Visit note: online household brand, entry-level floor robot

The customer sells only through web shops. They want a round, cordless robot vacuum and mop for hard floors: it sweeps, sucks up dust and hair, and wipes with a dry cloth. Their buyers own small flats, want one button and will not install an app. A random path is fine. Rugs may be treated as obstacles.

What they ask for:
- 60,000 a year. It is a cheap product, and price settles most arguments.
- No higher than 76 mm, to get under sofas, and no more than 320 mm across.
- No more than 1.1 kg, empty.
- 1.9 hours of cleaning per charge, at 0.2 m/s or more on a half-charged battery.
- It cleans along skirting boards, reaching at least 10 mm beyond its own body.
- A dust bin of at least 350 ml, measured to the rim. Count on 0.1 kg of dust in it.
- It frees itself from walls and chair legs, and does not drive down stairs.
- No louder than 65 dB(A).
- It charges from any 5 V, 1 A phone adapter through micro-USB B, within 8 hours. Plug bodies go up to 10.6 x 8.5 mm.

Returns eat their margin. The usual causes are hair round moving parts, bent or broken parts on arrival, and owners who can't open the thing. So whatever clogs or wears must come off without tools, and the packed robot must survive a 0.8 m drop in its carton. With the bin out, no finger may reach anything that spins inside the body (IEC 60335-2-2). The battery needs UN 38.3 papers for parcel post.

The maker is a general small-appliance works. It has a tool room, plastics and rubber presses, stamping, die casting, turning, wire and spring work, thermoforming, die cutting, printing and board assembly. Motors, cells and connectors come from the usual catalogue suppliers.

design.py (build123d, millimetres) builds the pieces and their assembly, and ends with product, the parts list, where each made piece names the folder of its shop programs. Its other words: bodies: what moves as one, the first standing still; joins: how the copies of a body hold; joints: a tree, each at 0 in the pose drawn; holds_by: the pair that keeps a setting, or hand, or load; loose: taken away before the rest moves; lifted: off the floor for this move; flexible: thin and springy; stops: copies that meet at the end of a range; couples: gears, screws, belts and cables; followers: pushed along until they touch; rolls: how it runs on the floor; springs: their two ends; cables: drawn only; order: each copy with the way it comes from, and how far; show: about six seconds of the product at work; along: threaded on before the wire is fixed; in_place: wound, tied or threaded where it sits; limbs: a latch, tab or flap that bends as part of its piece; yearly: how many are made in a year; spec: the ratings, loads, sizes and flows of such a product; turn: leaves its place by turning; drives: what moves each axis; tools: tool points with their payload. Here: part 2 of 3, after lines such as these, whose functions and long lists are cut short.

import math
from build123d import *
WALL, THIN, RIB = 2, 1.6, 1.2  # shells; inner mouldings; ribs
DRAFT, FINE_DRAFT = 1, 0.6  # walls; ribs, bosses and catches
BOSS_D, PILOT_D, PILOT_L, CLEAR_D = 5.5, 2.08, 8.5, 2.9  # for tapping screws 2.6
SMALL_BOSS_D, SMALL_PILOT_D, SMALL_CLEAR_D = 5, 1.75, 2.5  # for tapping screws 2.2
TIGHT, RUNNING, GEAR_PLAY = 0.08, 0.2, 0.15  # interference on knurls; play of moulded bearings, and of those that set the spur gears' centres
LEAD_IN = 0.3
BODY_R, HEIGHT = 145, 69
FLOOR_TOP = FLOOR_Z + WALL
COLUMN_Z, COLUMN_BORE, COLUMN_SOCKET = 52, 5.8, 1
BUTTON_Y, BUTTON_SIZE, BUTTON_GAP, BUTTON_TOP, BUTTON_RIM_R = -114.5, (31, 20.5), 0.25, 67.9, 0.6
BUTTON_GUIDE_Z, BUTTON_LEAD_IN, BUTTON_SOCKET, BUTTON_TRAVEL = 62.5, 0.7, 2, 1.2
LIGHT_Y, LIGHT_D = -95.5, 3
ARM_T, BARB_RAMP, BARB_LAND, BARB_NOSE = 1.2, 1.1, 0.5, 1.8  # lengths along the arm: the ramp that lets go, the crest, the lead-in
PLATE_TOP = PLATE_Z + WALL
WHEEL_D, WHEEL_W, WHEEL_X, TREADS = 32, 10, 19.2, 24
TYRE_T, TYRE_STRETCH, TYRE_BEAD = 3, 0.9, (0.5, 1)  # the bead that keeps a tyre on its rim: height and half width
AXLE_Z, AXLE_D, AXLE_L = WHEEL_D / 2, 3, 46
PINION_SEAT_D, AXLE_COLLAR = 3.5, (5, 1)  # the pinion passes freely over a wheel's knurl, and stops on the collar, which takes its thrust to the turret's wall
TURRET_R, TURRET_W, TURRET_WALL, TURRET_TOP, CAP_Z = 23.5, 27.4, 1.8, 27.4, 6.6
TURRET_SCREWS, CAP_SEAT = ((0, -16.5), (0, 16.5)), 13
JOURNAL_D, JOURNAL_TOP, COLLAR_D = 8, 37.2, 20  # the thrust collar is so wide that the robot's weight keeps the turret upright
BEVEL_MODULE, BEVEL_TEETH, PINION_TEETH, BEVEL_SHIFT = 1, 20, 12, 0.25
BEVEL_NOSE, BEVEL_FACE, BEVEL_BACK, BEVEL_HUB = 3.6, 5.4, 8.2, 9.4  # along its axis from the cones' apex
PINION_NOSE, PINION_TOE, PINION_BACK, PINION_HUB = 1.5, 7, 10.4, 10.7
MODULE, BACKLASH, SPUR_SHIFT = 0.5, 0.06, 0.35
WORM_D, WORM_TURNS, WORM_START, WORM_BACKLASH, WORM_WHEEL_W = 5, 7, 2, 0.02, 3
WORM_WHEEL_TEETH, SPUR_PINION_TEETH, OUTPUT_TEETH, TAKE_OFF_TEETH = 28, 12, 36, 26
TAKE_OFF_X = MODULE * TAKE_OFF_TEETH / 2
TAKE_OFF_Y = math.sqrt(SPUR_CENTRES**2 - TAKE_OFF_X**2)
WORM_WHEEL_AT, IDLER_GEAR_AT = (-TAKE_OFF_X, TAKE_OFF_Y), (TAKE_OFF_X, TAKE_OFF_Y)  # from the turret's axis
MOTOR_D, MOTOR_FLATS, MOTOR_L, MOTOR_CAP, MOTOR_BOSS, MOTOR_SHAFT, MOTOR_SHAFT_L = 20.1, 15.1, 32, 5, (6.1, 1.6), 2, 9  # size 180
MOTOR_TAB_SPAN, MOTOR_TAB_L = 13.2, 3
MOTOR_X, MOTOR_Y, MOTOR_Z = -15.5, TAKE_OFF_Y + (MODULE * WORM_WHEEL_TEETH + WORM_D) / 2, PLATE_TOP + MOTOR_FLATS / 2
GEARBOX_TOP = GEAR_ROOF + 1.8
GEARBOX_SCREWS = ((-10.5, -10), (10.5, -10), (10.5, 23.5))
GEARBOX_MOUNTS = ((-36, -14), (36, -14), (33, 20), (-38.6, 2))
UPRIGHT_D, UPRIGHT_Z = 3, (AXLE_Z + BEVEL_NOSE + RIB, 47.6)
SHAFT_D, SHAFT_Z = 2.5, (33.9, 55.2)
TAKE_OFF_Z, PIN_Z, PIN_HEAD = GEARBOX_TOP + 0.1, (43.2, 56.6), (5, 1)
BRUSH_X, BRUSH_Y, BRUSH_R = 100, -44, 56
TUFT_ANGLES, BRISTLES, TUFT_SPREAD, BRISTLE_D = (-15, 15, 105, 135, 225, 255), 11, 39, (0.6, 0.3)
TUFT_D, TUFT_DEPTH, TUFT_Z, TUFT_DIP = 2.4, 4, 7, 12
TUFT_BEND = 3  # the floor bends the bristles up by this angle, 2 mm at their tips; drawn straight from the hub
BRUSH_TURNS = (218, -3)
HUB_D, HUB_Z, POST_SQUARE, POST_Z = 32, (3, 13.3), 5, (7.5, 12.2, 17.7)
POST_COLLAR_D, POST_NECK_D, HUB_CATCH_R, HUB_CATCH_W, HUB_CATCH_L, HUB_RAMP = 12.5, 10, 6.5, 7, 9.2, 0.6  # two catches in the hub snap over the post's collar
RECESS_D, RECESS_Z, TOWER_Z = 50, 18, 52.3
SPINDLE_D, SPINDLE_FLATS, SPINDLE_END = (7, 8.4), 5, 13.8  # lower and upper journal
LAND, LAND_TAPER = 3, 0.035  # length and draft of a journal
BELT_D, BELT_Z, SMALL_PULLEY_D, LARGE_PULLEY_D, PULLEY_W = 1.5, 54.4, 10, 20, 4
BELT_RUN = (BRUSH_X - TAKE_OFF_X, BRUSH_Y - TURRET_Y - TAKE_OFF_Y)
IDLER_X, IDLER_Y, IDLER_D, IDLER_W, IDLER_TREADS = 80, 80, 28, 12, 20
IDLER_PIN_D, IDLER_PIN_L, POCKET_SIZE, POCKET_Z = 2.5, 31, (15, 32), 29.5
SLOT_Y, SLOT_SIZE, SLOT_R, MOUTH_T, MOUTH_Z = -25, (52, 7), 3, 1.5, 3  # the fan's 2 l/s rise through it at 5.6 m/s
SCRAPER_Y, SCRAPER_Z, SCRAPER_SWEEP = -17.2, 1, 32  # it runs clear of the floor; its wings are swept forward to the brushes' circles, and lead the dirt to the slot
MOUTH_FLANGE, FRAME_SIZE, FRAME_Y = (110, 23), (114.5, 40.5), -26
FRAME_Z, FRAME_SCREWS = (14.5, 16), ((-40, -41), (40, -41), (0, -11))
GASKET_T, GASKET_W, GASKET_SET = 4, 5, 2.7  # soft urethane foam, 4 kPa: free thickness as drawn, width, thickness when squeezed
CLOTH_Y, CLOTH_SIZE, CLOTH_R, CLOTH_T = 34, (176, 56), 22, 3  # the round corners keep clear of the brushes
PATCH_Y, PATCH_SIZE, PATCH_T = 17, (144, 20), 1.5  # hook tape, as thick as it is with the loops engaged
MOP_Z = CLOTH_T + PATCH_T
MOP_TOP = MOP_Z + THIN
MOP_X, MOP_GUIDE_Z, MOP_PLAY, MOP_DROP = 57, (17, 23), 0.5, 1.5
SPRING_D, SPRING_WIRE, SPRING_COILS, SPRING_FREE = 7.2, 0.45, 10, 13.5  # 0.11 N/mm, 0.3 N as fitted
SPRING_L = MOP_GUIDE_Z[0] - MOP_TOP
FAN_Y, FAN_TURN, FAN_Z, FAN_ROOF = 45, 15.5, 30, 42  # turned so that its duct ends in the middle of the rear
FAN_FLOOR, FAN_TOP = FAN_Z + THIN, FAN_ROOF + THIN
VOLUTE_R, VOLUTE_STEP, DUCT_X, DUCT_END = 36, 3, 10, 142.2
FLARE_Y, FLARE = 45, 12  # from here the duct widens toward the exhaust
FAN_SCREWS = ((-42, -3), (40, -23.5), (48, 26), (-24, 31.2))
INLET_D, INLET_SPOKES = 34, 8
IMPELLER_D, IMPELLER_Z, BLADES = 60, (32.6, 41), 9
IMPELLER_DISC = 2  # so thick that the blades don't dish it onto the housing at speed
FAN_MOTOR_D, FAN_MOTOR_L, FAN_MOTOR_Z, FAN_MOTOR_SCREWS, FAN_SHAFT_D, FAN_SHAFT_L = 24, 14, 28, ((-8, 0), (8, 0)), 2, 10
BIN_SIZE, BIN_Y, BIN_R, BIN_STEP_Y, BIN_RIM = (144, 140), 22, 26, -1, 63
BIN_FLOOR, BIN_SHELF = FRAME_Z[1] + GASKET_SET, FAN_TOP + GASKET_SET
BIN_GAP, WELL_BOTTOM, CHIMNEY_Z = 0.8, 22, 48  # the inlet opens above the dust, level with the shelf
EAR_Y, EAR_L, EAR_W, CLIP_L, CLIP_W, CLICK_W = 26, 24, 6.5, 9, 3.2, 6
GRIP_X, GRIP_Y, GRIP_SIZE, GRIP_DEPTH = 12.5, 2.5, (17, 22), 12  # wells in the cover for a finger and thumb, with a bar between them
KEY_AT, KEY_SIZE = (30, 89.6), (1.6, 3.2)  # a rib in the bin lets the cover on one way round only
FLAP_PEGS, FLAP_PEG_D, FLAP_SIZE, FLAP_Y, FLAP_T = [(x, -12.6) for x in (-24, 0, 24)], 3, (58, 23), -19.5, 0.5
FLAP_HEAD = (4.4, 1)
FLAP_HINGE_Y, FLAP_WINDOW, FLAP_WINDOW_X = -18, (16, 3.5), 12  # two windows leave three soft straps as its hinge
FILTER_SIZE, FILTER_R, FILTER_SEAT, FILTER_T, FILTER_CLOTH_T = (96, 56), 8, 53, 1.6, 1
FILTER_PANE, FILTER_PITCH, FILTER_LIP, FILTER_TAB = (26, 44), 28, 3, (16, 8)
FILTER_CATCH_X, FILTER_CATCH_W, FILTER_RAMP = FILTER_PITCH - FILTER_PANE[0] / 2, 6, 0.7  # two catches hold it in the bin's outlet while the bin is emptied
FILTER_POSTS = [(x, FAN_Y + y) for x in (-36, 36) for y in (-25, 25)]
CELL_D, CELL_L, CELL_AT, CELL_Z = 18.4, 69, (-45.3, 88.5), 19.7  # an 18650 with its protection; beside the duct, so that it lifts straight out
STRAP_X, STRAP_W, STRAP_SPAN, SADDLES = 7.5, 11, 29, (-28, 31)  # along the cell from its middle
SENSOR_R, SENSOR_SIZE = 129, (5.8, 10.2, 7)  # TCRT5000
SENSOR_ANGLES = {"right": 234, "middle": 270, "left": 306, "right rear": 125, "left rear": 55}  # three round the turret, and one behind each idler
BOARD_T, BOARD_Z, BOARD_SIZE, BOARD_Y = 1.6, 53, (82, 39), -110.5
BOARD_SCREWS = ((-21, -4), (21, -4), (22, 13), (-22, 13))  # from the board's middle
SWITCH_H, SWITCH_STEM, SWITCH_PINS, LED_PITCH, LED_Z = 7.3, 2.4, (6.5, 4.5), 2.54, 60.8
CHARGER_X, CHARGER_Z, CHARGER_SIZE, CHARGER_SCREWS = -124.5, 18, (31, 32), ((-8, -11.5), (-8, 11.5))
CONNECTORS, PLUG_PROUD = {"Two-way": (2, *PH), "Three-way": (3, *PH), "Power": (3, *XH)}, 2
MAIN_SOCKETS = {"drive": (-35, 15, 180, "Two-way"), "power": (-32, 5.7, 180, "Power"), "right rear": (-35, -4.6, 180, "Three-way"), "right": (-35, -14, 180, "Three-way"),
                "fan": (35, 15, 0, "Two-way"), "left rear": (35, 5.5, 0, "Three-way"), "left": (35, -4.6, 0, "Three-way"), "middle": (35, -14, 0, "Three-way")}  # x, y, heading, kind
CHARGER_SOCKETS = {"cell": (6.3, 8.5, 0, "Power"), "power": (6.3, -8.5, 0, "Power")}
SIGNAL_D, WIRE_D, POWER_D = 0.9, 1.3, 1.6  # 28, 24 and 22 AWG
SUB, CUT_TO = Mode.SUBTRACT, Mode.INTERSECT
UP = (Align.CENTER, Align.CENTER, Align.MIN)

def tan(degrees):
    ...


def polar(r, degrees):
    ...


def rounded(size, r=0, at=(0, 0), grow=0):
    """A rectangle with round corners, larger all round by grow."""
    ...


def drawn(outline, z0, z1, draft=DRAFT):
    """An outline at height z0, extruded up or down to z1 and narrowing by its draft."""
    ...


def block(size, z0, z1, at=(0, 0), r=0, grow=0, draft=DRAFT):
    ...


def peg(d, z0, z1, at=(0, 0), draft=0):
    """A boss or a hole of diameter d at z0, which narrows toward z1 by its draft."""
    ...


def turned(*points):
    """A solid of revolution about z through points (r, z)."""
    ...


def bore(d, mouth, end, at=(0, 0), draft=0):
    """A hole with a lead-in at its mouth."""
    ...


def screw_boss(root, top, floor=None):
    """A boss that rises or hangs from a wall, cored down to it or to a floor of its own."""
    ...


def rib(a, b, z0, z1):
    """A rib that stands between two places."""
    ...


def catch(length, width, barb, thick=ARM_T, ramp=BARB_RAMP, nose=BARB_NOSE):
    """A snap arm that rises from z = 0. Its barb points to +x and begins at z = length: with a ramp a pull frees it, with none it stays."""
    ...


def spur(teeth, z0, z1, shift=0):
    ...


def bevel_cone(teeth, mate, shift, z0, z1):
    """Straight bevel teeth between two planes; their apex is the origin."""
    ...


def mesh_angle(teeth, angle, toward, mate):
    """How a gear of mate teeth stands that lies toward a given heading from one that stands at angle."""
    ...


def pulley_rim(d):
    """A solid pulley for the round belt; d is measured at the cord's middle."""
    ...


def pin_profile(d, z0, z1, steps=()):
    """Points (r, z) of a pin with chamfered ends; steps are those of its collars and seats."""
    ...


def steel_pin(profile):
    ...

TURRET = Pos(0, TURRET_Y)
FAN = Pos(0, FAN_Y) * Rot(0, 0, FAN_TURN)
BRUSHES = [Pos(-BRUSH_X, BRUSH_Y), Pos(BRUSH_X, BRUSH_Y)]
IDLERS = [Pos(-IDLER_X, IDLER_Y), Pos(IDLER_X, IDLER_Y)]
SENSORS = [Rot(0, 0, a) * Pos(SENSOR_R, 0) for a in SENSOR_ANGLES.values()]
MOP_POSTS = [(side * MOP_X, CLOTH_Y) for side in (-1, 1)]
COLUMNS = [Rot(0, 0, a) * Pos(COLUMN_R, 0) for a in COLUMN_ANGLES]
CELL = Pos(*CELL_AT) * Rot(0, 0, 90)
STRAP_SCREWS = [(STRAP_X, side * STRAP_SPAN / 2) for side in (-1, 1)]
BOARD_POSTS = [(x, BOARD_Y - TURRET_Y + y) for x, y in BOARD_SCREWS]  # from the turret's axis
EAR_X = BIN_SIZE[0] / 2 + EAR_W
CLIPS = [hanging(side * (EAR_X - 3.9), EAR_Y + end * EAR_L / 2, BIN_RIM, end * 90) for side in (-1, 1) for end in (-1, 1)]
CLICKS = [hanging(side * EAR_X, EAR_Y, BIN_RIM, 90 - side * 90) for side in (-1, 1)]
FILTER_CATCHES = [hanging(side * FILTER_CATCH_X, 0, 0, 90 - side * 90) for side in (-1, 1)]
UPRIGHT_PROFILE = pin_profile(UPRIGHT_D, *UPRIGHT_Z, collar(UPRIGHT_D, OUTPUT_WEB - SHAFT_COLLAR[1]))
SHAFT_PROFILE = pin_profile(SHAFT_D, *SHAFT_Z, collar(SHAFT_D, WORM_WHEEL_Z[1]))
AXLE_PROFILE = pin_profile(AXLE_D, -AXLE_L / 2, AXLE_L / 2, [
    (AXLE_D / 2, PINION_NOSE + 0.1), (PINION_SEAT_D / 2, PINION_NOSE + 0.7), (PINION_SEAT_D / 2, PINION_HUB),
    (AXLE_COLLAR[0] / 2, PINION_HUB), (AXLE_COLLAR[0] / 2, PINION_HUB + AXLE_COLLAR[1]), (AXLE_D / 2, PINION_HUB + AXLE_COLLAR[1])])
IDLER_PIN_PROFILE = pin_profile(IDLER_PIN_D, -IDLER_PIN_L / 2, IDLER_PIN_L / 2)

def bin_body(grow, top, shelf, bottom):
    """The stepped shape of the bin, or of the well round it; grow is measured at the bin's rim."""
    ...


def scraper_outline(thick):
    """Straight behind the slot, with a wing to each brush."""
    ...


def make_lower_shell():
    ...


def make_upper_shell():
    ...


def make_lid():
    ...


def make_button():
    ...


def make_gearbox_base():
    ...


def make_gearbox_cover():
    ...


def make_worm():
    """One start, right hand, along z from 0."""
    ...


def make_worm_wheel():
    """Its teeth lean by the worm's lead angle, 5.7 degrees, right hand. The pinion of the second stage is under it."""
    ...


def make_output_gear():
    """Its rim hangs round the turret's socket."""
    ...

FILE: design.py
def take_off(hole, end):
    with BuildPart() as gear:
        add([spur(TAKE_OFF_TEETH, TAKE_OFF_Z, BELT_Z - PULLEY_W / 2), pulley_rim(SMALL_PULLEY_D)])
        add(turned((2.6, TAKE_OFF_Z), (2.65, TAKE_OFF_Z + 1.6), (4.3, TAKE_OFF_Z + 1.6), (4.35, TAKE_OFF_Z)), mode=SUB)
        add(bore(hole, TAKE_OFF_Z, end), mode=SUB)
    return gear.part


def make_take_off_gear():
    return take_off(SHAFT_D - TIGHT, SHAFT_Z[1])


def make_idler_gear():
    return take_off(SHAFT_D + RUNNING, BELT_Z + PULLEY_W / 2)


def make_upright_shaft():
    return steel_pin(UPRIGHT_PROFILE)


def make_worm_wheel_shaft():
    return steel_pin(SHAFT_PROFILE)


def make_gear_pin():
    with BuildPart() as pin:
        add([peg(SHAFT_D, *PIN_Z), peg(PIN_HEAD[0], PIN_Z[1], PIN_Z[1] + PIN_HEAD[1])])
        chamfer([pin.edges().sort_by(Axis.Z)[0], pin.edges().sort_by(Axis.Z)[-1]], LEAD_IN)
    return pin.part


# ---------------------------------------------------------------- turret and wheels

def turret_outline(grow=0):
    with BuildSketch() as outline:
        Circle(TURRET_R + grow)
        Rectangle(TURRET_W + 2 * grow, 3 * TURRET_R, mode=CUT_TO)
        fillet(outline.vertices(), 3 + grow)
    return outline.sketch


def axle_bearing():
    return Solid.make_cylinder((AXLE_D + RUNNING) / 2, AXLE_L, Plane((-AXLE_L / 2, 0, AXLE_Z), z_dir=(1, 0, 0)))


def make_turret_body():
    """The upright shaft bears in its roof, next to the bevel gear, and is clear of its journal."""
    roof, bearing = TURRET_TOP - TURRET_WALL, (UPRIGHT_D + RUNNING) / 2
    with BuildPart() as body:
        add([drawn(turret_outline(), AXLE_Z, TURRET_TOP), peg(JOURNAL_D, TURRET_TOP, JOURNAL_TOP, draft=FINE_DRAFT)])
        chamfer(body.edges().sort_by(Axis.Z)[-1], LEAD_IN)
        shaft_way = turned((0, roof), (bearing, roof), (bearing, roof + LAND), (bearing + 0.5, roof + LAND + 1), (bearing + 0.6, JOURNAL_TOP), (0, JOURNAL_TOP))
        add([drawn(turret_outline(-TURRET_WALL), AXLE_Z, roof), axle_bearing(), shaft_way], mode=SUB)
        with Locations(*TURRET_SCREWS):
            add(screw_boss(roof, AXLE_Z - 1))
    return body.part


def make_turret_cap():
    with BuildPart() as cap:
        add(drawn(turret_outline(), AXLE_Z, CAP_Z))
        fillet(cap.faces().sort_by(Axis.Z)[0].edges(), 1.5)
        add([drawn(turret_outline(-TURRET_WALL), AXLE_Z, CAP_Z + THIN), axle_bearing()], mode=SUB)
        with Locations(*TURRET_SCREWS):
            add(peg(8, AXLE_Z, CAP_Z + THIN, draft=-FINE_DRAFT))
            add([peg(5.4, CAP_SEAT, CAP_Z, draft=-FINE_DRAFT), peg(CLEAR_D, CAP_SEAT, AXLE_Z), peg(BOSS_D + 0.25, AXLE_Z, AXLE_Z - 1)], mode=SUB)
    return cap.part


def make_bevel_gear():
    with BuildPart() as gear:
        add(bevel_cone(BEVEL_TEETH, PINION_TEETH, -BEVEL_SHIFT, 3, BEVEL_BACK))
        add(turned((0, BEVEL_FACE), (6.4, BEVEL_FACE), (7.9, 3.2), (10.3, 3.2), (10.5, BEVEL_BACK), (0, BEVEL_BACK)), mode=CUT_TO)
        add([peg(7, BEVEL_BACK, BEVEL_HUB, draft=DRAFT), peg(5.6, BEVEL_FACE, BEVEL_NOSE, draft=DRAFT)])
        add(bore(UPRIGHT_D - TIGHT, BEVEL_HUB, UPRIGHT_Z[0] - AXLE_Z), mode=SUB)
    return gear.part


def make_bevel_pinion():
    with BuildPart() as pinion:
        add(bevel_cone(PINION_TEETH, BEVEL_TEETH, BEVEL_SHIFT, PINION_TOE, PINION_BACK))
        add(peg(14, PINION_BACK, 0, draft=3), mode=CUT_TO)
        add([peg(6.2, PINION_TOE, PINION_NOSE, draft=DRAFT), peg(6.2, PINION_BACK, PINION_HUB)])
        add(bore(PINION_SEAT_D - TIGHT, PINION_HUB, PINION_NOSE), mode=SUB)
    return pinion.part


def make_axle():
    return steel_pin(AXLE_PROFILE)


def wheel_hub(d, width, boss_l, hole, end):
    """A rim and a boss on a middle web; drafted both ways from the web."""
    rim, half = d / 2 - TYRE_T, width / 2 - 0.3
    side = [(rim, TYRE_BEAD[1]), (rim - 0.08, half), (rim - 1.4, half), (rim - 1.5, 0.8), (3.3, 0.8), (3.2, boss_l / 2), (0, boss_l / 2)]
    with BuildPart() as hub:
        add(turned((rim + TYRE_BEAD[0], 0), *side, *[(r, -z) for r, z in reversed(side)]))
        add(bore(hole, -boss_l / 2, end), mode=SUB)
    return hub.part


def tyre(d, width, treads):
    inner = d / 2 - TYRE_T - TYRE_STRETCH / 2
    with BuildPart() as ring:
        with BuildSketch(Plane.XZ) as section:
            with Locations(((inner + d / 2) / 2, 0)):
                Rectangle(d / 2 - inner, width)
            fillet(section.vertices().group_by(Axis.X)[-1], 2)
            Polygon((inner, -TYRE_BEAD[1]), (inner + TYRE_BEAD[0], 0), (inner, TYRE_BEAD[1]), align=None, mode=SUB)
        revolve()
        with PolarLocations(d / 2, treads, start_angle=180 / treads):
            Box(1.4, 1.3, width, mode=SUB)
    return ring.part


def make_wheel_hub():
    """Its bore is blind, and stops on the axle's end."""
    return wheel_hub(WHEEL_D, WHEEL_W, WHEEL_W + 0.4, AXLE_D - TIGHT, AXLE_L / 2 - WHEEL_X)


def make_wheel_tyre():
    return tyre(WHEEL_D, WHEEL_W, TREADS)


def make_idler_hub():
    return wheel_hub(IDLER_D, IDLER_W, POCKET_SIZE[0] - 1, IDLER_PIN_D + RUNNING, POCKET_SIZE[0] / 2)


def make_idler_tyre():
    return tyre(IDLER_D, IDLER_W, IDLER_TREADS)


def make_idler_pin():
    return steel_pin(IDLER_PIN_PROFILE)


# ---------------------------------------------------------------- side brushes

def spindle_key(z0, z1, grow=0, draft=0):
    with BuildSketch() as outline:
        Circle(SPINDLE_D[0] / 2 + grow)
        Rectangle(2 * SPINDLE_D[0], SPINDLE_FLATS + 2 * grow, mode=CUT_TO)
    return drawn(outline.sketch, z0, z1, draft)


def make_brush_pulley():
    """Moulded in one with its hollow spindle, whose foot has two flats."""
    lower, upper = (d / 2 for d in SPINDLE_D)
    shoulder, bottom, top = POST_Z[2] + 0.1, BELT_Z - PULLEY_W / 2, BELT_Z + PULLEY_W / 2
    with BuildPart() as pulley:
        spindle = turned((0, shoulder), (lower - LAND_TAPER, shoulder), (lower, shoulder + LAND), (upper - 0.25, bottom - LAND - 0.7),
                         (upper - LAND_TAPER, bottom - LAND), (upper, bottom), (0, bottom))
        add([pulley_rim(LARGE_PULLEY_D), spindle, spindle_key(shoulder, SPINDLE_END, -LAND_TAPER, FINE_DRAFT)])
        dish = turned((upper, top), (upper + 0.05, bottom + THIN), (7.7, bottom + THIN), (7.75, top))
        add(dish.cut(*[block((LARGE_PULLEY_D, RIB), bottom, top, draft=0).rotate(Axis.Z, a) for a in (0, 90)]), mode=SUB)
        add([peg(5.2, top, RECESS_Z + 5.5, draft=1.3), bore(SMALL_PILOT_D, SPINDLE_END, RECESS_Z + 4, draft=FINE_DRAFT)], mode=SUB)
    return pulley.part


def make_brush_post():
    with BuildPart() as post:
        add(block((POST_SQUARE, POST_SQUARE), POST_Z[1], POST_Z[0], r=0.5, draft=FINE_DRAFT))
        chamfer(post.faces().sort_by(Axis.Z)[0].edges(), LEAD_IN)
        add([peg(POST_COLLAR_D, SPINDLE_END, POST_Z[1], draft=DRAFT), peg(POST_NECK_D, SPINDLE_END, POST_Z[2], draft=DRAFT)])
        add([spindle_key(POST_Z[2], SPINDLE_END, 0.08, FINE_DRAFT), peg(SMALL_CLEAR_D, SPINDLE_END, POST_Z[0], draft=FINE_DRAFT)], mode=SUB)
    return post.part


def tuft_place(angle):
    """At the mouth of a tuft's hole, with x pointing out and down."""
    return Rot(0, 0, angle) * Pos(HUB_D / 2, 0, TUFT_Z) * Rot(0, TUFT_DIP, 0)


def hub_windows(top):
    """In the hub's floor, under the barbs of its catches."""
    outer = HUB_CATCH_R + THIN * tan(FINE_DRAFT)
    return [block((1.4, HUB_CATCH_W + 1), HUB_Z[0], top, (side * (outer - 0.7), 0), draft=FINE_DRAFT) for side in (-1, 1)]


def brush_hub_moulding():
    (bottom, top), seat = HUB_Z, POST_Z[1] - RUNNING
    with BuildPart() as hub:
        add(peg(HUB_D, top, bottom, draft=DRAFT))
        fillet(hub.edges().sort_by(Axis.Z)[0], 1.5)
        lugs = [block((7, 4.4), bottom, top - 2, (HUB_D / 2 - 2.4, 0), draft=FINE_DRAFT).rotate(Axis.Z, a) for a in TUFT_ANGLES]
        add(peg(HUB_D - 2 * THIN, top, bottom + THIN, draft=DRAFT).cut(block((8, 8), bottom, seat, r=1.5, draft=FINE_DRAFT), *lugs), mode=SUB)
        add(block((POST_SQUARE, POST_SQUARE), seat, bottom + THIN + 0.4, r=0.5, grow=RUNNING / 2, draft=FINE_DRAFT), mode=SUB)  # the square post drives it
        add(hub_windows(bottom + THIN), mode=SUB)
        with Locations((0, 0, bottom + THIN)), PolarLocations(HUB_CATCH_R, 2):
            add(catch(HUB_CATCH_L, HUB_CATCH_W, 0.8, 1.5, HUB_RAMP).rotate(Axis.Z, 180))
    return hub.part


def make_brush_hub():
    moulding = brush_hub_moulding()
    with BuildPart() as hub:
        add(moulding)
        drill = turned((0, -TUFT_DEPTH - TUFT_D / 2 / tan(59)), (TUFT_D / 2, -TUFT_DEPTH), (TUFT_D / 2, 1), (0, 1))
        add([drill.moved(tuft_place(a) * Rot(0, 90, 0)) for a in TUFT_ANGLES], mode=SUB)
    return hub.part


def make_tuft():
    """A bundle of nylon bristles along x, which fans out from the mouth of its hole."""
    reach = (BRUSH_R - HUB_D / 2) / math.cos(math.radians(TUFT_DIP - TUFT_BEND))
    with BuildPart() as tuft:
        add(Solid.make_cylinder(TUFT_D / 2 + 0.045, TUFT_DEPTH + 1, Plane((-TUFT_DEPTH + 0.1, 0, 0), z_dir=(1, 0, 0))))
        for k in range(BRISTLES):
            share = k / (BRISTLES - 1) - 0.5
            root = Plane((0.8, share * 1.3, 0.45 if k % 2 else -0.45), z_dir=(*polar(1, share * TUFT_SPREAD), tan(TUFT_BEND) + (-0.02 if k % 2 else 0.01)))
            add(Solid.make_cone(BRISTLE_D[0] / 2, BRISTLE_D[1] / 2, reach - 0.8, root))
    return tuft.part


def make_belt():
    """Round cord, stretched round the small pulley at the origin and the large one on +x."""
    span, r1, r2 = math.hypot(*BELT_RUN), SMALL_PULLEY_D / 2, LARGE_PULLEY_D / 2
    a = math.asin((r1 - r2) / span)
    top1, top2 = (r1 * math.sin(a), r1 * math.cos(a)), (span + r2 * math.sin(a), r2 * math.cos(a))
    with BuildPart() as belt:
        with BuildLine() as middle:
            Line(top1, top2)
            ThreePointArc(top2, (span + r2, 0), (top2[0], -top2[1]))
            Line((top2[0], -top2[1]), (top1[0], -top1[1]))
            ThreePointArc((top1[0], -top1[1]), (-r1, 0), top1)
        with BuildSketch(Plane(origin=(*top1, 0), z_dir=(math.cos(a), -math.sin(a), 0))):
            Circle(BELT_D / 2)
        sweep(path=middle.wire())
    return belt.part


# ---------------------------------------------------------------- air path

def make_mouth():
    """The soft nozzle and the scraper behind it, on one flange."""
    with BuildPart() as mouth:
        add([block(MOUTH_FLANGE, FLOOR_TOP, FLOOR_TOP + MOUTH_T, (0, FRAME_Y), 3, draft=0), block(SLOT_SIZE, FLOOR_TOP, MOUTH_Z, (0, SLOT_Y), SLOT_R, MOUTH_T),
             drawn(scraper_outline(MOUTH_T), FLOOR_TOP, SCRAPER_Z, 1.5)])
        add(block(SLOT_SIZE, FLOOR_TOP + MOUTH_T, MOUTH_Z, (0, SLOT_Y), SLOT_R), mode=SUB)
    return mouth.part


def make_mouth_frame():
    nip = FLOOR_TOP + MOUTH_T - 0.25  # its ribs squeeze the mouth's flange
    with BuildPart() as frame:
        add(block(FRAME_SIZE, FLOOR_TOP, FRAME_Z[1], (0, FRAME_Y), 5))
        add(block(FRAME_SIZE, FLOOR_TOP, FRAME_Z[0], (0, FRAME_Y), 5, -THIN), mode=SUB)
        add([block(SLOT_SIZE, FRAME_Z[0], nip, (0, SLOT_Y), SLOT_R, THIN), drawn(scraper_outline(RIB), FRAME_Z[0], nip)])
        add(block(SLOT_SIZE, FRAME_Z[1], nip, (0, SLOT_Y), SLOT_R), mode=SUB)
        with Locations(*FRAME_SCREWS):
            add(peg(SMALL_CLEAR_D, *FRAME_Z), mode=SUB)
    return frame.part


def make_mouth_gasket():
    with BuildPart() as gasket:
        with BuildSketch():
            add(rounded(SLOT_SIZE, SLOT_R, grow=GASKET_W))
            add(rounded(SLOT_SIZE, SLOT_R), mode=SUB)
        extrude(amount=GASKET_T)
    return gasket.part


def make_fan_gasket():
    with BuildPart() as gasket:
        with BuildSketch():
            Circle(INLET_D / 2 + GASKET_W)
            Circle(INLET_D / 2, mode=SUB)
        extrude(amount=GASKET_T)
    return gasket.part


def volute(grow=0):
    """A spiral of two arcs round the impeller, and the duct that leaves it along +y."""
    small, large = VOLUTE_R + grow, VOLUTE_R + 2 * VOLUTE_STEP + grow
    tongue = (DUCT_X - grow, math.sqrt(small**2 - (DUCT_X - grow) ** 2) - VOLUTE_STEP)
    with BuildSketch() as outline:
        with BuildLine():
            ThreePointArc(tongue, (-small, -VOLUTE_STEP), (0, -VOLUTE_STEP - small))
            RadiusArc((0, -VOLUTE_STEP - small), (large, VOLUTE_STEP), -large)
            wider = (BODY_R - FLARE_Y) * tan(FLARE)
            Polyline((large, VOLUTE_STEP), (large, FLARE_Y), (large + wider, BODY_R), (tongue[0] - wider, BODY_R), (tongue[0], FLARE_Y), tongue)
        make_face()
        fillet(outline.vertices().sort_by_distance(tongue)[0], 2.6 - grow)
    return outline.sketch


def within_shell(z0, z1, draft=0):
    """Trims the duct to the shell's wall."""
    return peg(2 * DUCT_END, z0, z1, polar(FAN_Y, -90 - FAN_TURN), draft)


def fan_ears():
    with BuildSketch() as ears:
        for x, y in FAN_SCREWS:
            SlotCenterPoint((0.93 * x, 0.93 * y if y < 20 or x < 0 else y), (x, y), 7.4)
    return ears.sketch


def make_fan_housing():
    dish = FAN_MOTOR_D + 2
    with BuildPart() as housing:
        with BuildSketch(Plane.XY.offset(FAN_Z)):
            add([volute(THIN), fan_ears()])
        extrude(amount=THIN)
        add(drawn(volute(-0.15), FAN_FLOOR, FAN_FLOOR + 1, 0).cut(drawn(volute(-1.15), FAN_FLOOR, FAN_FLOOR + 1, 0)))  # lip inside the cover
        add(within_shell(FAN_Z, FAN_TOP), mode=CUT_TO)
        add(peg(dish + 2 * THIN, FAN_Z, FAN_MOTOR_Z, draft=10))
        add([peg(dish, FAN_FLOOR, FAN_MOTOR_Z + THIN, draft=10), bore(MOTOR_BOSS[0] + 0.15, FAN_MOTOR_Z, FAN_FLOOR)], mode=SUB)
        with Locations(*FAN_MOTOR_SCREWS):
            add(peg(2.3, FAN_MOTOR_Z, FAN_FLOOR), mode=SUB)
        with Locations(*FAN_SCREWS):
            add(peg(CLEAR_D, FAN_Z, FAN_FLOOR), mode=SUB)
    return housing.part


def make_fan_cover():
    with BuildPart() as cover:
        add(drawn(volute(THIN), FAN_FLOOR, FAN_TOP))
        with BuildSketch(Plane.XY.offset(FAN_FLOOR)):
            add(fan_ears())
        extrude(amount=THIN)
        add(drawn(volute(), FAN_FLOOR, FAN_ROOF), mode=SUB)
        add(within_shell(FAN_FLOOR, FAN_TOP, DRAFT), mode=CUT_TO)
        with BuildSketch(Plane.XY.offset(FAN_ROOF)):  # the inlet, with a swirl of spokes that keeps fingers out
            Circle(INLET_D / 2)
            Circle(4.5, mode=SUB)
            for k in range(INLET_SPOKES):
                a = 360 * k / INLET_SPOKES
                SlotArc(Edge.make_three_point_arc(polar(3.5, a), polar(11, a + 22), polar(INLET_D / 2 + 1, a + 50)), RIB, mode=SUB)
        extrude(amount=THIN, mode=SUB)
        with Locations(*FAN_SCREWS):
            add(peg(CLEAR_D, FAN_FLOOR, FAN_FLOOR + THIN), mode=SUB)
    return cover.part


def make_impeller():
    (bottom, top), shaft_end = IMPELLER_Z, FAN_MOTOR_Z + FAN_SHAFT_L
    with BuildSketch() as blade:  # curved backward; it turns anticlockwise from above
        SlotArc(Edge.make_three_point_arc(polar(12, 0), polar(21, -22), polar(IMPELLER_D / 2 - 1, -45)), 1.3)
    with BuildPart() as impeller:
        add([peg(IMPELLER_D, bottom, bottom + IMPELLER_DISC), peg(6, bottom, shaft_end + RIB, draft=DRAFT), peg(6, bottom, bottom - 1.5)])
        with PolarLocations(0, BLADES):
            add(drawn(blade.sketch, bottom + IMPELLER_DISC, top))
        add(bore(FAN_SHAFT_D - 0.06, bottom - 1.5, shaft_end), mode=SUB)
    return impeller.part


def bin_moulding(staked=False):
    floor, shelf = BIN_FLOOR + THIN, BIN_SHELF + THIN
    with BuildPart() as tub:
        add(bin_body(0, BIN_RIM, BIN_SHELF, BIN_FLOOR))
        add(bin_body(-THIN, BIN_RIM, shelf, floor), mode=SUB)

        # the inlet chimney, with the flap's pegs behind it
        add(block(SLOT_SIZE, floor, CHIMNEY_Z, (0, SLOT_Y), SLOT_R, THIN))
        with Locations(*FLAP_PEGS):
            add([peg(FLAP_PEG_D, CHIMNEY_Z, floor, draft=-FINE_DRAFT), rib((0, 3), (0, SLOT_Y - FLAP_PEGS[0][1]), floor, CHIMNEY_Z)])
            (head_d, head_h), neck = FLAP_HEAD, CHIMNEY_Z + FLAP_T - 0.05
            add([peg(FLAP_PEG_D, CHIMNEY_Z, neck), peg(head_d, neck, neck + head_h) if staked else peg(FLAP_PEG_D, neck, neck + head_h * (head_d / FLAP_PEG_D) ** 2)])
        add(block(SLOT_SIZE, BIN_FLOOR, CHIMNEY_Z, (0, SLOT_Y), SLOT_R), mode=SUB)

        # the filter's seat round the outlet, which has two flats for the filter's catches
        outlet = peg(INLET_D, BIN_SHELF, shelf, (0, FAN_Y)) & block((2 * FILTER_CATCH_X, INLET_D), BIN_SHELF, shelf, (0, FAN_Y), grow=0.1, draft=0)
        add(block(FILTER_SIZE, shelf, FILTER_SEAT, (0, FAN_Y), FILTER_R, -2))
        add([block(FILTER_SIZE, FILTER_SEAT, shelf, (0, FAN_Y), FILTER_R, -2 - THIN), outlet], mode=SUB)

        # the cover's key, and the fins under which its clips catch
        add(block(KEY_SIZE, shelf, BIN_RIM, KEY_AT, draft=FINE_DRAFT))
        with Locations((0, EAR_Y)), GridLocations(2 * EAR_X - EAR_W - 2.5, EAR_L + 1.7, 2, 2):
            add(block((EAR_W - 0.5, 1.4), BIN_RIM, BIN_RIM - CLIP_L - 0.15, draft=FINE_DRAFT))
    return tub.part


def make_bin():
    """With the pegs heat-staked over the flap."""
    return bin_moulding(staked=True)


def make_bin_cover():
    with BuildPart() as cover:
        with BuildSketch(Plane.XY.offset(BIN_RIM)):
            add([rounded(BIN_SIZE, BIN_R, (0, BIN_Y)), rounded((2 * EAR_X, EAR_L), at=(0, EAR_Y))])
        extrude(amount=THIN)
        lip = block(BIN_SIZE, BIN_RIM, BIN_RIM - 2.5, (0, BIN_Y), BIN_R, -THIN - 0.1, 3)
        add(lip.cut(block(BIN_SIZE, BIN_RIM - 2.5, BIN_RIM, (0, BIN_Y), BIN_R, -THIN - 1.3), block(KEY_SIZE, BIN_RIM - 2.5, BIN_RIM, KEY_AT, grow=0.6)))
        top = BIN_RIM + THIN
        with Locations((0, GRIP_Y)), GridLocations(2 * GRIP_X, 0, 2, 1):
            add(block(GRIP_SIZE, BIN_RIM, top - GRIP_DEPTH - THIN, r=5, grow=THIN))
            add(block(GRIP_SIZE, top, top - GRIP_DEPTH, r=5), mode=SUB)
        with Locations(*CLIPS):
            add(catch(CLIP_L, CLIP_W, 0.75))
        with Locations(*CLICKS):
            add(catch(CLIP_L, CLICK_W, 0.95))
        press = FILTER_SEAT + FILTER_T + FILTER_CLOTH_T - 0.2
        with Locations(*FILTER_POSTS):  # these hold the filter on its seat
            add(peg(5, BIN_RIM, press, draft=DRAFT))
            add(peg(2.6, press, BIN_RIM, draft=FINE_DRAFT), mode=SUB)
    return cover.part

def make_flap():
    with BuildPart() as flap:
        with BuildSketch():
            add(rounded(FLAP_SIZE, 3))
            with Locations((0, -FLAP_Y)), Locations(*FLAP_PEGS):
                Circle(FLAP_PEG_D / 2, mode=SUB)
            with Locations((0, FLAP_HINGE_Y - FLAP_Y)), GridLocations(2 * FLAP_WINDOW_X, 0, 2, 1):
                RectangleRounded(*FLAP_WINDOW, 1, mode=SUB)
        extrude(amount=FLAP_T)
    return flap.part


def make_filter_frame():
    with BuildPart() as frame:
        behind = FILTER_SIZE[1] / 2 + 3
        with BuildSketch():
            add([rounded(FILTER_SIZE, FILTER_R), rounded((FILTER_TAB[0] + 2, 8), 1, (0, behind - 2.5))])
            with GridLocations(FILTER_PITCH, 0, 3, 1):
                RectangleRounded(*FILTER_PANE, 2, mode=SUB)
            Rectangle(FILTER_PITCH, FILTER_CATCH_W)  # ties the bars on which the catches hang, so that these don't twist
        extrude(amount=FILTER_T)
        lip = block(FILTER_SIZE, 0, -FILTER_LIP, r=FILTER_R, grow=-2.1 - THIN)  # in the seat
        add(lip.cut(block(FILTER_SIZE, -FILTER_LIP, 0, r=FILTER_R, grow=-2.1 - THIN - RIB, draft=FINE_DRAFT)))
        add(block((FILTER_TAB[0], FILTER_T), FILTER_T, FILTER_TAB[1], (0, behind), 0.5))  # pull tab
        with Locations(*FILTER_CATCHES):
            add(catch(FILTER_SEAT - BIN_SHELF, FILTER_CATCH_W, 0.8, ARM_T, FILTER_RAMP, 1))
    return frame.part


def make_filter_cloth():
    with BuildPart() as cloth:
        add(block(FILTER_SIZE, 0, FILTER_CLOTH_T, r=FILTER_R, draft=0))
    return cloth.part


# ---------------------------------------------------------------- mop

def make_mop_plate():
    top = MOP_GUIDE_Z[1] + MOP_DROP
    with BuildPart() as plate:
        add(block(CLOTH_SIZE, MOP_Z, MOP_TOP, r=CLOTH_R))
        with GridLocations(2 * MOP_X, 0, 2, 1):
            add(screw_boss(MOP_TOP, top, top - PILOT_L))
            add(peg(3.4, MOP_Z, top - PILOT_L - THIN, draft=DRAFT), mode=SUB)
        chamfer([face.outer_wire().edge() for face in plate.faces().group_by(Axis.Z)[-1]], LEAD_IN)
    return plate.part


def make_mop_spring():
    with BuildPart() as spring:
        with BuildSketch():
            Circle(SPRING_D / 2)
            Circle(SPRING_D / 2 - SPRING_WIRE, mode=SUB)
        extrude(amount=SPRING_L)
    return spring.part


def make_hook_patch():
    with BuildPart() as patch:
        add(block(PATCH_SIZE, 0, PATCH_T, r=2, draft=0))
    return patch.part


def make_mop_cloth():
    with BuildPart() as cloth:
        add(block(CLOTH_SIZE, 0, CLOTH_T, r=CLOTH_R, draft=0))
    return cloth.part


# ---------------------------------------------------------------- electrics

def make_cell_strap():
    with BuildPart() as strap:
        with BuildSketch(Plane.YZ):
            Circle(CELL_D / 2 + THIN)
            Rectangle(STRAP_SPAN + 8, 2 * WALL)
            Circle(CELL_D / 2 - 0.02, mode=SUB)
        extrude(amount=STRAP_W, both=True)
        add(block((STRAP_W, STRAP_SPAN + 7.5), 0, CELL_D, r=2), mode=CUT_TO)
        with GridLocations(0, STRAP_SPAN, 1, 2):
            add(peg(CLEAR_D, 0, WALL), mode=SUB)
    return strap.part


def socket_pins(x, y, heading, kind):
    ways, pitch, *_ = CONNECTORS[kind]
    return [(x, y + (k - (ways - 1) / 2) * pitch) for k in range(ways)]


def bare_board(size, screws, sockets, leads=()):
    with BuildPart() as board:
        with BuildSketch():
            RectangleRounded(*size, 2)
            with Locations(*screws):
                Circle(CLEAR_D / 2, mode=SUB)
            for seat in sockets.values():
                with Locations(*socket_pins(*seat)):
                    Circle(CONNECTORS[seat[-1]][-1] / 2, mode=SUB)
            for x, y, d in leads:
                with Locations((x, y)):
                    Circle(d / 2, mode=SUB)
        extrude(amount=BOARD_T)
    return board.part


def make_main_board():
    switch = [(i * SWITCH_PINS[0] / 2, BUTTON_Y - BOARD_Y + j * SWITCH_PINS[1] / 2, 1.1) for i in (-1, 1) for j in (-1, 1)]
    light = [(i * LED_PITCH / 2, LIGHT_Y - BOARD_Y, 0.9) for i in (-1, 1)]
    return bare_board(BOARD_SIZE, BOARD_SCREWS, MAIN_SOCKETS, switch + light)


def make_charge_board():
    return bare_board(CHARGER_SIZE, CHARGER_SCREWS, CHARGER_SOCKETS)


def plug_body(kind, grow=0):
    """What of a JST plug enters its socket, with the key on top."""
    ways, pitch, _, mouth, high, _ = CONNECTORS[kind]
    length = high + PLUG_PROUD
    return [block((length, ways * pitch + 0.8), 0.7 - grow, high - 0.9 + grow, (mouth + PLUG_PROUD - length / 2, 0), grow=grow, draft=0),
            block((4, 1.2), high - 0.9, high, (mouth - 1.85, 0), grow=grow, draft=0)]


def socket(kind):
    ways, pitch, back, mouth, high, _ = CONNECTORS[kind]
    with BuildPart() as header:
        add(block((back + mouth, (ways + 1) * pitch - 0.1), 0, high, ((mouth - back) / 2, 0), draft=0))
        add(plug_body(kind, -0.01), mode=SUB)
        with Locations(*socket_pins(0, 0, 0, kind)):
            add(peg(0.6, 0, -3.2))
    return header.part


def plug(kind):
    ways, pitch, _, mouth, high, _ = CONNECTORS[kind]
    with BuildPart() as housing:
        add([*plug_body(kind), block((0.8, ways * pitch + 1.8), 0.7, high - 0.9, (mouth + PLUG_PROUD - 0.4, 0), draft=0)])
    return housing.part


def make_socket_2():
    return socket("Two-way")


def make_socket_3():
    return socket("Three-way")


def make_power_socket():
    return socket("Power")


def make_plug_2():
    return plug("Two-way")


def make_plug_3():
    return plug("Three-way")


def make_power_plug():
    return plug("Power")


def make_switch_body():
    with BuildPart() as body:
        Box(6, 6, 3.5, align=UP)
        add(peg(3.6, 3.5, 2.4 - BUTTON_TRAVEL), mode=SUB)
        with GridLocations(*SWITCH_PINS, 2, 2):
            add([block((0.3, 0.7), 1.3, -3.2, draft=0), block((0.9, 0.7), 1, 1.3, draft=0)])
    return body.part


def make_switch_plunger():
    with BuildPart() as plunger:
        add([peg(3.5, 2.4, 4.8), block((SWITCH_STEM, SWITCH_STEM), 4.8, SWITCH_H, draft=0)])
        chamfer(plunger.edges().group_by(Axis.Z)[-1], 0.15)
    return plunger.part


def make_led():
    with BuildPart() as led:
        add(peg(3, 1, 5.2))
        fillet(led.edges().sort_by(Axis.Z)[-1], 1.45)
        add(peg(3.8, 0, 1))
        with GridLocations(LED_PITCH, 0, 2, 1):
            add(block((0.5, 0.5), 0, BOARD_Z - 1.2 - LED_Z, draft=0))
    return led.part


def make_drop_sensor():
    """Emitter and receiver look down from one holder."""
    with BuildPart() as sensor:
        Box(*SENSOR_SIZE, align=UP)
        with GridLocations(0, 4.6, 1, 2):
            add(peg(3, 0, -1.2))
        fillet(sensor.edges().group_by(Axis.Z)[0], 1.1)
        with GridLocations(2.54, 5, 2, 2):
            add(block((0.5, 0.5), SENSOR_SIZE[2], SENSOR_SIZE[2] + 3, draft=0))
    return sensor.part


def make_cell():
    with BuildPart() as cell:
        Cylinder(CELL_D / 2, CELL_L)
        fillet(cell.edges().filter_by(GeomType.CIRCLE), 0.8)
    return cell.part


def make_drive_motor():
    """Its shaft points to +z from the front face; the flats face y."""
    with BuildPart() as motor:
        for less, z0, z1 in ((0, 0, MOTOR_CAP - MOTOR_L), (1, MOTOR_CAP - MOTOR_L, -MOTOR_L)):
            with BuildSketch(Plane.XY.offset(z0)):
                Circle((MOTOR_D - less) / 2)
                Rectangle(MOTOR_D + 1, MOTOR_FLATS - less, mode=CUT_TO)
            extrude(amount=z1 - z0)
        fillet(motor.faces().sort_by(Axis.Z)[-1].edges(), 0.9)
        add([peg(MOTOR_BOSS[0], 0, MOTOR_BOSS[1]), peg(MOTOR_BOSS[0], -MOTOR_L, -MOTOR_L - 1.5)])
        add(peg(MOTOR_SHAFT + 0.04, MOTOR_BOSS[1], -2.6), mode=SUB)
        with GridLocations(MOTOR_TAB_SPAN, 0, 2, 1):
            add(block((0.4, 2), -MOTOR_L, -MOTOR_L - MOTOR_TAB_L, draft=0))
    return motor.part


def make_drive_motor_shaft():
    return steel_pin(pin_profile(MOTOR_SHAFT, -2.5, MOTOR_SHAFT_L))


def make_fan_motor():
    with BuildPart() as motor:
        add(peg(FAN_MOTOR_D, 0, -FAN_MOTOR_L))
        fillet(motor.edges().filter_by(GeomType.CIRCLE), 0.8)
        add(peg(MOTOR_BOSS[0], 0, 1.5))
        add([peg(FAN_SHAFT_D + 0.04, 1.5, -10.1), *(peg(2, 0, -3.5, at) for at in FAN_MOTOR_SCREWS)], mode=SUB)
        with GridLocations(0, 4, 1, 2):
            add(block((3, 1.6), -FAN_MOTOR_L + 1.6, -FAN_MOTOR_L + 2, (FAN_MOTOR_D / 2 + 0.5, 0), draft=0))  # terminals
    return motor.part


def make_fan_motor_shaft():
    return steel_pin(pin_profile(FAN_SHAFT_D, -10, FAN_SHAFT_L))


def pan_screw(d, length, pointed=True):
    head, high = 1.9 * d, 0.82 * d
    with BuildPart() as screw:
        add(peg(head, 0, high))
        fillet(screw.edges().sort_by(Axis.Z)[-1], 0.35 * d)
        add(turned((0, 0), (d / 2, 0), (d / 2, 0.8 * d - length), (0.1 * d, -length), (0, -length)) if pointed else peg(d, 0, -length))
        add([block((1.05 * d, 0.24 * d), high, 0.3 * high, draft=0).rotate(Axis.Z, a) for a in (0, 90)], mode=SUB)
    return screw.part


def make_screw():
    return pan_screw(2.6, 8)


def make_long_screw():
    return pan_screw(2.6, 10)


def make_frame_screw():
    return pan_screw(2.2, 6.5)


def make_post_screw():
    return pan_screw(2.2, 13)


def make_mop_screw():
    """With a washer head."""
    pan = make_screw()
    with BuildPart() as screw:
        add([pan, peg(8, 0, 0.6)])
    return screw.part


def make_motor_screw():
    return pan_screw(2, 4, pointed=False)


# ---------------------------------------------------------------- the robot

BOARD_TOP = BOARD_Z + BOARD_T
ALONG_X, UPSIDE_DOWN = Rot(0, 90, 0), Rot(180, 0, 0)
AXLE = TURRET * Pos(0, 0, AXLE_Z)
MOTOR = TURRET * Pos(MOTOR_X, MOTOR_Y, MOTOR_Z) * ALONG_X * Rot(0, 0, 90)
FAN_MOTOR = FAN * Pos(0, 0, FAN_MOTOR_Z)
SOCKETS = {name: (Pos(x, BOARD_Y + y, BOARD_TOP) * Rot(0, 0, heading), kind) for name, (x, y, heading, kind) in MAIN_SOCKETS.items()}
SOCKETS |= {"charger " + name: (Pos(CHARGER_X + x, y, CHARGER_Z + BOARD_T) * Rot(0, 0, heading), kind) for name, (x, y, heading, kind) in CHARGER_SOCKETS.items()}
BELT_HEADING = math.degrees(math.atan2(BELT_RUN[1], BELT_RUN[0]))

# How the gears stand, each with a tooth in a gap of the next
WORM_WHEEL_TURN = 90
WORM_TURN = 360 * ((-TAKE_OFF_X - MOTOR_X - WORM_START) / (math.pi * MODULE) % 1)
OUTPUT_TURN = mesh_angle(SPUR_PINION_TEETH, WORM_WHEEL_TURN, math.degrees(math.atan2(-TAKE_OFF_Y, TAKE_OFF_X)), OUTPUT_TEETH)
IDLER_GEAR_TURN = mesh_angle(TAKE_OFF_TEETH, 0, 0, TAKE_OFF_TEETH)

if __name__ == "__main__":
    screw, long_screw, frame_screw, post_screw, motor_screw = make_screw(), make_long_screw(), make_frame_screw(), make_post_screw(), make_motor_screw()
    hub, wheel_tyre, idler_hub, idler_tyre, idler_pin = make_wheel_hub(), make_wheel_tyre(), make_idler_hub(), make_idler_tyre(), make_idler_pin()
    pulley, post, brush_hub, tuft, belt = make_brush_pulley(), make_brush_post(), make_brush_hub(), make_tuft(), make_belt()
    patch, sensor, socket_2, socket_3, plug_2, plug_3 = make_hook_patch(), make_drop_sensor(), make_socket_2(), make_socket_3(), make_plug_2(), make_plug_3()
    power_socket, power_plug, mop_spring, mop_screw = make_power_socket(), make_power_plug(), make_mop_spring(), make_mop_screw()
    brushes = [at * Rot(0, 0, turn) for at, turn in zip(BRUSHES, BRUSH_TURNS)]
    wheels = [AXLE * Pos(side * WHEEL_X, 0) * Rot(0, side * 90, 0) for side in (-1, 1)]
    idlers = [at * Pos(0, 0, IDLER_D / 2) * ALONG_X for at in IDLERS]
    assembly = Compound(children=[
        Location() * make_lower_shell(),  # Lower shell-1
        Location() * make_upper_shell(),  # Upper shell-1
        Location() * make_lid(),  # Lid-1
        Pos(0, BUTTON_Y) * make_button(),  # Button-1
        *[at * Pos(0, 0, COLUMN_Z - WALL) * UPSIDE_DOWN * long_screw for at in COLUMNS],  # Shell screw
        TURRET * make_gearbox_base(),  # Gearbox base-1
        TURRET * make_gearbox_cover(),  # Gearbox cover-1
        *[TURRET * Pos(*at, GEARBOX_TOP) * screw for at in GEARBOX_SCREWS],  # Gearbox screw
        *[TURRET * Pos(*at, PLATE_TOP) * screw for at in GEARBOX_MOUNTS],  # Mounting screw
        MOTOR * make_drive_motor(),  # Drive motor-1
        MOTOR * make_drive_motor_shaft(),  # Drive motor shaft-1
        MOTOR * Pos(0, 0, WORM_START) * Rot(0, 0, -WORM_TURN) * make_worm(),  # Worm-1
        TURRET * Pos(*WORM_WHEEL_AT) * Rot(0, 0, WORM_WHEEL_TURN) * make_worm_wheel(),  # Worm wheel-1
        TURRET * Pos(*WORM_WHEEL_AT) * make_worm_wheel_shaft(),  # Worm wheel shaft-1
        TURRET * Pos(*WORM_WHEEL_AT) * make_take_off_gear(),  # Take-off gear-1
        TURRET * Pos(*IDLER_GEAR_AT) * Rot(0, 0, IDLER_GEAR_TURN) * make_idler_gear(),  # Idler gear-1
        TURRET * Pos(*IDLER_GEAR_AT) * make_gear_pin(),  # Gear pin-1
        TURRET * Rot(0, 0, OUTPUT_TURN) * make_output_gear(),  # Output gear-1
        TURRET * make_upright_shaft(),  # Upright shaft-1
        AXLE * Rot(0, 0, 180 / BEVEL_TEETH) * make_bevel_gear(),  # Bevel gear-1
        TURRET * make_turret_body(),  # Turret body-1
        TURRET * make_turret_cap(),  # Turret cap-1
        *[TURRET * Pos(*at, CAP_SEAT) * UPSIDE_DOWN * screw for at in TURRET_SCREWS],  # Turret screw
        AXLE * ALONG_X * make_axle(),  # Axle-1
        AXLE * ALONG_X * make_bevel_pinion(),  # Bevel pinion-1
        *[at * hub for at in wheels],  # Wheel hub
        *[at * wheel_tyre for at in wheels],  # Wheel tyre
        *[at * idler_hub for at in idlers],  # Idler hub
        *[at * idler_tyre for at in idlers],  # Idler tyre
        *[at * idler_pin for at in idlers],  # Idler pin
        *[at * pulley for at in brushes],  # Brush pulley
        *[at * post for at in brushes],  # Brush post
        *[at * Pos(0, 0, POST_Z[0]) * UPSIDE_DOWN * post_screw for at in brushes],  # Post screw
        *[at * brush_hub for at in brushes],  # Brush hub
        *[at * tuft_place(a) * tuft for at in brushes for a in TUFT_ANGLES],  # Tuft
        TURRET * Pos(*WORM_WHEEL_AT, BELT_Z) * Rot(0, 0, 180 - BELT_HEADING) * belt,  # Belt-1
        TURRET * Pos(*IDLER_GEAR_AT, BELT_Z) * Rot(0, 0, BELT_HEADING) * belt,  # Belt-2
        Location() * make_mouth(),  # Mouth-1
        Location() * make_mouth_frame(),  # Mouth frame-1
        *[Pos(*at, FRAME_Z[1]) * frame_screw for at in FRAME_SCREWS],  # Frame screw
        Pos(0, SLOT_Y, FRAME_Z[1]) * make_mouth_gasket(),  # Mouth gasket-1
        FAN * make_fan_housing(),  # Fan housing-1
        FAN * make_fan_cover(),  # Fan cover-1
        FAN * make_impeller(),  # Impeller-1
        FAN_MOTOR * make_fan_motor(),  # Fan motor-1
        FAN_MOTOR * make_fan_motor_shaft(),  # Fan motor shaft-1
        *[FAN_MOTOR * Pos(*at, THIN) * motor_screw for at in FAN_MOTOR_SCREWS],  # Motor screw
        *[FAN * Pos(*at, FAN_FLOOR + THIN) * long_screw for at in FAN_SCREWS],  # Fan screw
        Pos(0, FAN_Y, FAN_TOP) * make_fan_gasket(),  # Fan gasket-1
        Location() * make_bin(),  # Bin-1
        Location() * make_bin_cover(),  # Bin cover-1
        Pos(0, FLAP_Y, CHIMNEY_Z) * make_flap(),  # Flap-1
        Pos(0, FAN_Y, FILTER_SEAT) * make_filter_frame(),  # Filter frame-1
        Pos(0, FAN_Y, FILTER_SEAT + FILTER_T) * make_filter_cloth(),  # Filter cloth-1
        Pos(0, CLOTH_Y) * make_mop_plate(),  # Mop plate-1
        *[Pos(*at, MOP_TOP) * mop_spring for at in MOP_POSTS],  # Mop spring
        *[Pos(*at, MOP_GUIDE_Z[1] + MOP_DROP) * mop_screw for at in MOP_POSTS],  # Mop screw
        *[Pos(0, CLOTH_Y + side * PATCH_Y, CLOTH_T) * patch for side in (-1, 1)],  # Hook patch
        Pos(0, CLOTH_Y) * make_mop_cloth(),  # Mop cloth-1
        CELL * Pos(0, 0, CELL_Z) * ALONG_X * make_cell(),  # Cell-1
        CELL * Pos(STRAP_X, 0, CELL_Z) * make_cell_strap(),  # Cell strap-1
        *[CELL * Pos(*at, CELL_Z + WALL) * screw for at in STRAP_SCREWS],  # Strap screw
        Pos(0, BOARD_Y, BOARD_Z) * make_main_board(),  # Main board-1
        Pos(CHARGER_X, 0, CHARGER_Z) * make_charge_board(),  # Charge board-1
        *[TURRET * Pos(*at, BOARD_TOP) * screw for at in BOARD_POSTS],  # Board screw
        *[Pos(CHARGER_X + x, y, CHARGER_Z + BOARD_T) * screw for x, y in CHARGER_SCREWS],  # Board screw
        Pos(0, BUTTON_Y, BOARD_TOP) * make_switch_body(),  # Switch body-1
        Pos(0, BUTTON_Y, BOARD_TOP) * make_switch_plunger(),  # Switch plunger-1
        Pos(0, LIGHT_Y, LED_Z) * make_led(),  # LED-1
        *[at * socket_2 for at, kind in SOCKETS.values() if kind == "Two-way"],  # Two-way socket
        *[at * socket_3 for at, kind in SOCKETS.values() if kind == "Three-way"],  # Three-way socket
        *[at * power_socket for at, kind in SOCKETS.values() if kind == "Power"],  # Power socket
        *[at * plug_2 for at, kind in SOCKETS.values() if kind == "Two-way"],  # Two-way plug
        *[at * plug_3 for at, kind in SOCKETS.values() if kind == "Three-way"],  # Three-way plug
        *[at * power_plug for at, kind in SOCKETS.values() if kind == "Power"],  # Power plug
        *[at * Pos(0, 0, FLOOR_TOP) * sensor for at in SENSORS],  # Drop sensor
    ])


def copies(name, last, first=1):
    return [f"{name}-{k}" for k in range(first, last + 1)]


def made(name, material, finish, **more):
    return {name: {"folder": name.lower().replace(" ", "_").replace("-", "_"), "material": material, "finish": finish, **more}}


def put(names, way, travel, **more):
    return {"put": [names] if isinstance(names, str) else names, "from": way, "travel": travel, **more}


def group(name, first, *steps):
    return {"group": name, "steps": [{"put": [first] if isinstance(first, str) else first}, *steps]}


def hinge(name, on, moves, at, axis):
    return {"name": name, "type": "hinge", "on": on, "moves": moves, "at": at, "axis": axis}


def point(place, *at):
    return [round(v, 2) for v in (place * Pos(*at)).position]


def terminals(place, points, way):
    """Wire ends, each with the way in which the wire leaves it."""
    return [(Vector(point(place, *at)), Vector(point(place, *way)) - place.position) for at in points]


def plug_ends(name):
    place, kind = SOCKETS[name]
    _, _, _, mouth, high, _ = CONNECTORS[kind]
    return terminals(place, [(mouth + PLUG_PROUD, y, high / 2) for _, y in socket_pins(0, 0, 0, kind)], (1, 0, 0))


def lead(starts, route, ends, colours, d=WIRE_D):
    """Wires that run side by side along a route."""
    wires = []
    for k, ((start, leaving), (end, entering), colour) in enumerate(zip(starts, ends, colours)):
        line = [start, *map(Vector, route), end]
        ways = [(b - a).normalized() for a, b in zip(line, line[2:])]
        aside = (k - (len(starts) - 1) / 2) * (d + 0.1)
        middle = [(p + Vector(0, 0, 1).cross(way).normalized() * aside, way) for p, way in zip(line[1:], ways)]
        wires.append({"d": d, "finish": colour + " plastic", "through": [["frame", list(p), list(way)] for p, way in [(start, leaving), *middle, (end, -entering)]]})
    return wires


def sensor_lead(name, route):
    place = dict(zip(SENSOR_ANGLES, SENSORS))[name]
    pins = terminals(place, [(x, y, FLOOR_TOP + SENSOR_SIZE[2] + 3) for x, y in ((1.27, -2.5), (-1.27, -2.5), (1.27, 2.5))], (0, 0, 1))
    common = terminals(place, [(-1.27, y, FLOOR_TOP + SENSOR_SIZE[2] + 1.5) for y in (-2.25, 2.25)], (0, 1, 0))  # joins the emitter's return to the receiver's
    link = {"d": 0.5, "finish": "tin", "through": [["frame", list(at), list(way)] for at, way in common]}
    return [*lead(plug_ends(name), route, pins, ("red", "black", "white"), SIGNAL_D), link]


ABOVE, BELOW, LEFT, RIGHT = [0, 0, 1], [0, 0, -1], [1, 0, 0], [-1, 0, 0]  # the robot's own left is +x
GLOSS, BLACK, WHITE = "#1c1c1e plastic", "black plastic", "white plastic"
POM, STEEL = "acetal (POM)", "cold-heading steel C10C"
DRIVE_MOTOR = "small brushed DC motor 180, 3.7 V, 10000 rpm, 1 ohm, knurled shaft"
BRUSHLESS = "brushless DC motor 2414 with built-in driver, 3.7 V 3 W, 11000 rpm, knurled shaft"
SWITCH = "soft-feel tactile switch 6 x 6 x 7.3 with square stem, travel 1.2 mm, 2.5 N"
WORM_RATIO, SPUR_RATIO, BEVEL_RATIO = WORM_WHEEL_TEETH, OUTPUT_TEETH / SPUR_PINION_TEETH, PINION_TEETH / BEVEL_TEETH
REDUCTION, EFFICIENCY = WORM_RATIO * SPUR_RATIO, 0.4  # the greased worm 0.48, spur stage and bearings 0.85
MOTOR_RPM, MOTOR_KT, MOTOR_IDLE = 7300, 0.0035, 0.1  # under load, for 0.24 m/s; N m per A; A without load
MOTOR_RATED, MOTOR_PEAK = (MOTOR_KT * (amps - MOTOR_IDLE) for amps in (0.6, 1))  # the peak is the bridge's limit, which a cell at 3.0 V still reaches
TUFTS = len(TUFT_ANGLES)
MAIN_HEADERS, CHARGER_HEADERS = [*copies("Two-way socket", 2), *copies("Three-way socket", len(SENSORS)), "Power socket-1"], copies("Power socket", 3, 2)

product = {
    "name": "Slim robot vacuum with dry mop",
    "yearly": 60000,
    "pieces": {
        **made("Lower shell", "ABS", GLOSS), **made("Upper shell", "ABS", GLOSS), **made("Lid", "ABS", "#2a2a2c plastic"), **made("Button", "ABS", "#4a4a4c plastic"),
        **made("Gearbox base", POM, BLACK), **made("Gearbox cover", POM, BLACK), **made("Turret body", "PA6", BLACK), **made("Turret cap", "PA6", BLACK),
        **made("Worm", POM, WHITE), **made("Worm wheel", "PA6", WHITE), **made("Output gear", POM, WHITE),
        **made("Take-off gear", POM, WHITE), **made("Idler gear", "PA6", WHITE), **made("Bevel gear", POM, WHITE), **made("Bevel pinion", "PA6", WHITE),
        **made("Upright shaft", STEEL, "nickel"), **made("Worm wheel shaft", STEEL, "nickel"), **made("Gear pin", STEEL, "nickel"),
        **made("Axle", STEEL, "nickel"), **made("Idler pin", STEEL, "nickel"),
        **made("Wheel hub", POM, BLACK), **made("Wheel tyre", "rubber NR", "black rubber"), **made("Idler hub", POM, BLACK), **made("Idler tyre", "rubber NR", "black rubber"),
        **made("Brush pulley", POM, BLACK), **made("Brush post", POM, BLACK), **made("Brush hub", "PP", BLACK),
        **made("Mouth", "TPE", "light grey rubber"), **made("Mouth frame", "ABS", BLACK),
        **made("Mouth gasket", "foam", "dark grey foam"), **made("Fan gasket", "foam", "dark grey foam"),
        **made("Fan housing", "ABS", BLACK), **made("Fan cover", "ABS", BLACK), **made("Impeller", "PA6", BLACK),
        **made("Bin", "ABS", "clear", set=True), **made("Bin cover", "ABS", "light grey plastic"), **made("Flap", "rubber NR", "black rubber"),
        **made("Filter frame", "PP", WHITE), **made("Filter cloth", "felt", "white felt"),
        **made("Mop plate", "ABS", BLACK), **made("Mop spring", "stainless steel 304", "steel"), **made("Hook patch", "fabric", "white fabric"), **made("Mop cloth", "fabric", "green fabric"),
        **made("Cell strap", "ABS", BLACK), **made("Main board", "FR4", "green"), **made("Charge board", "FR4", "green"),
        "Drive motor": {"bought": DRIVE_MOTOR, "material": "steel", "finish": "zinc steel", "grams": 32},
        "Drive motor shaft": {"bought": DRIVE_MOTOR, "material": "steel", "finish": "steel", "grams": 0.3},
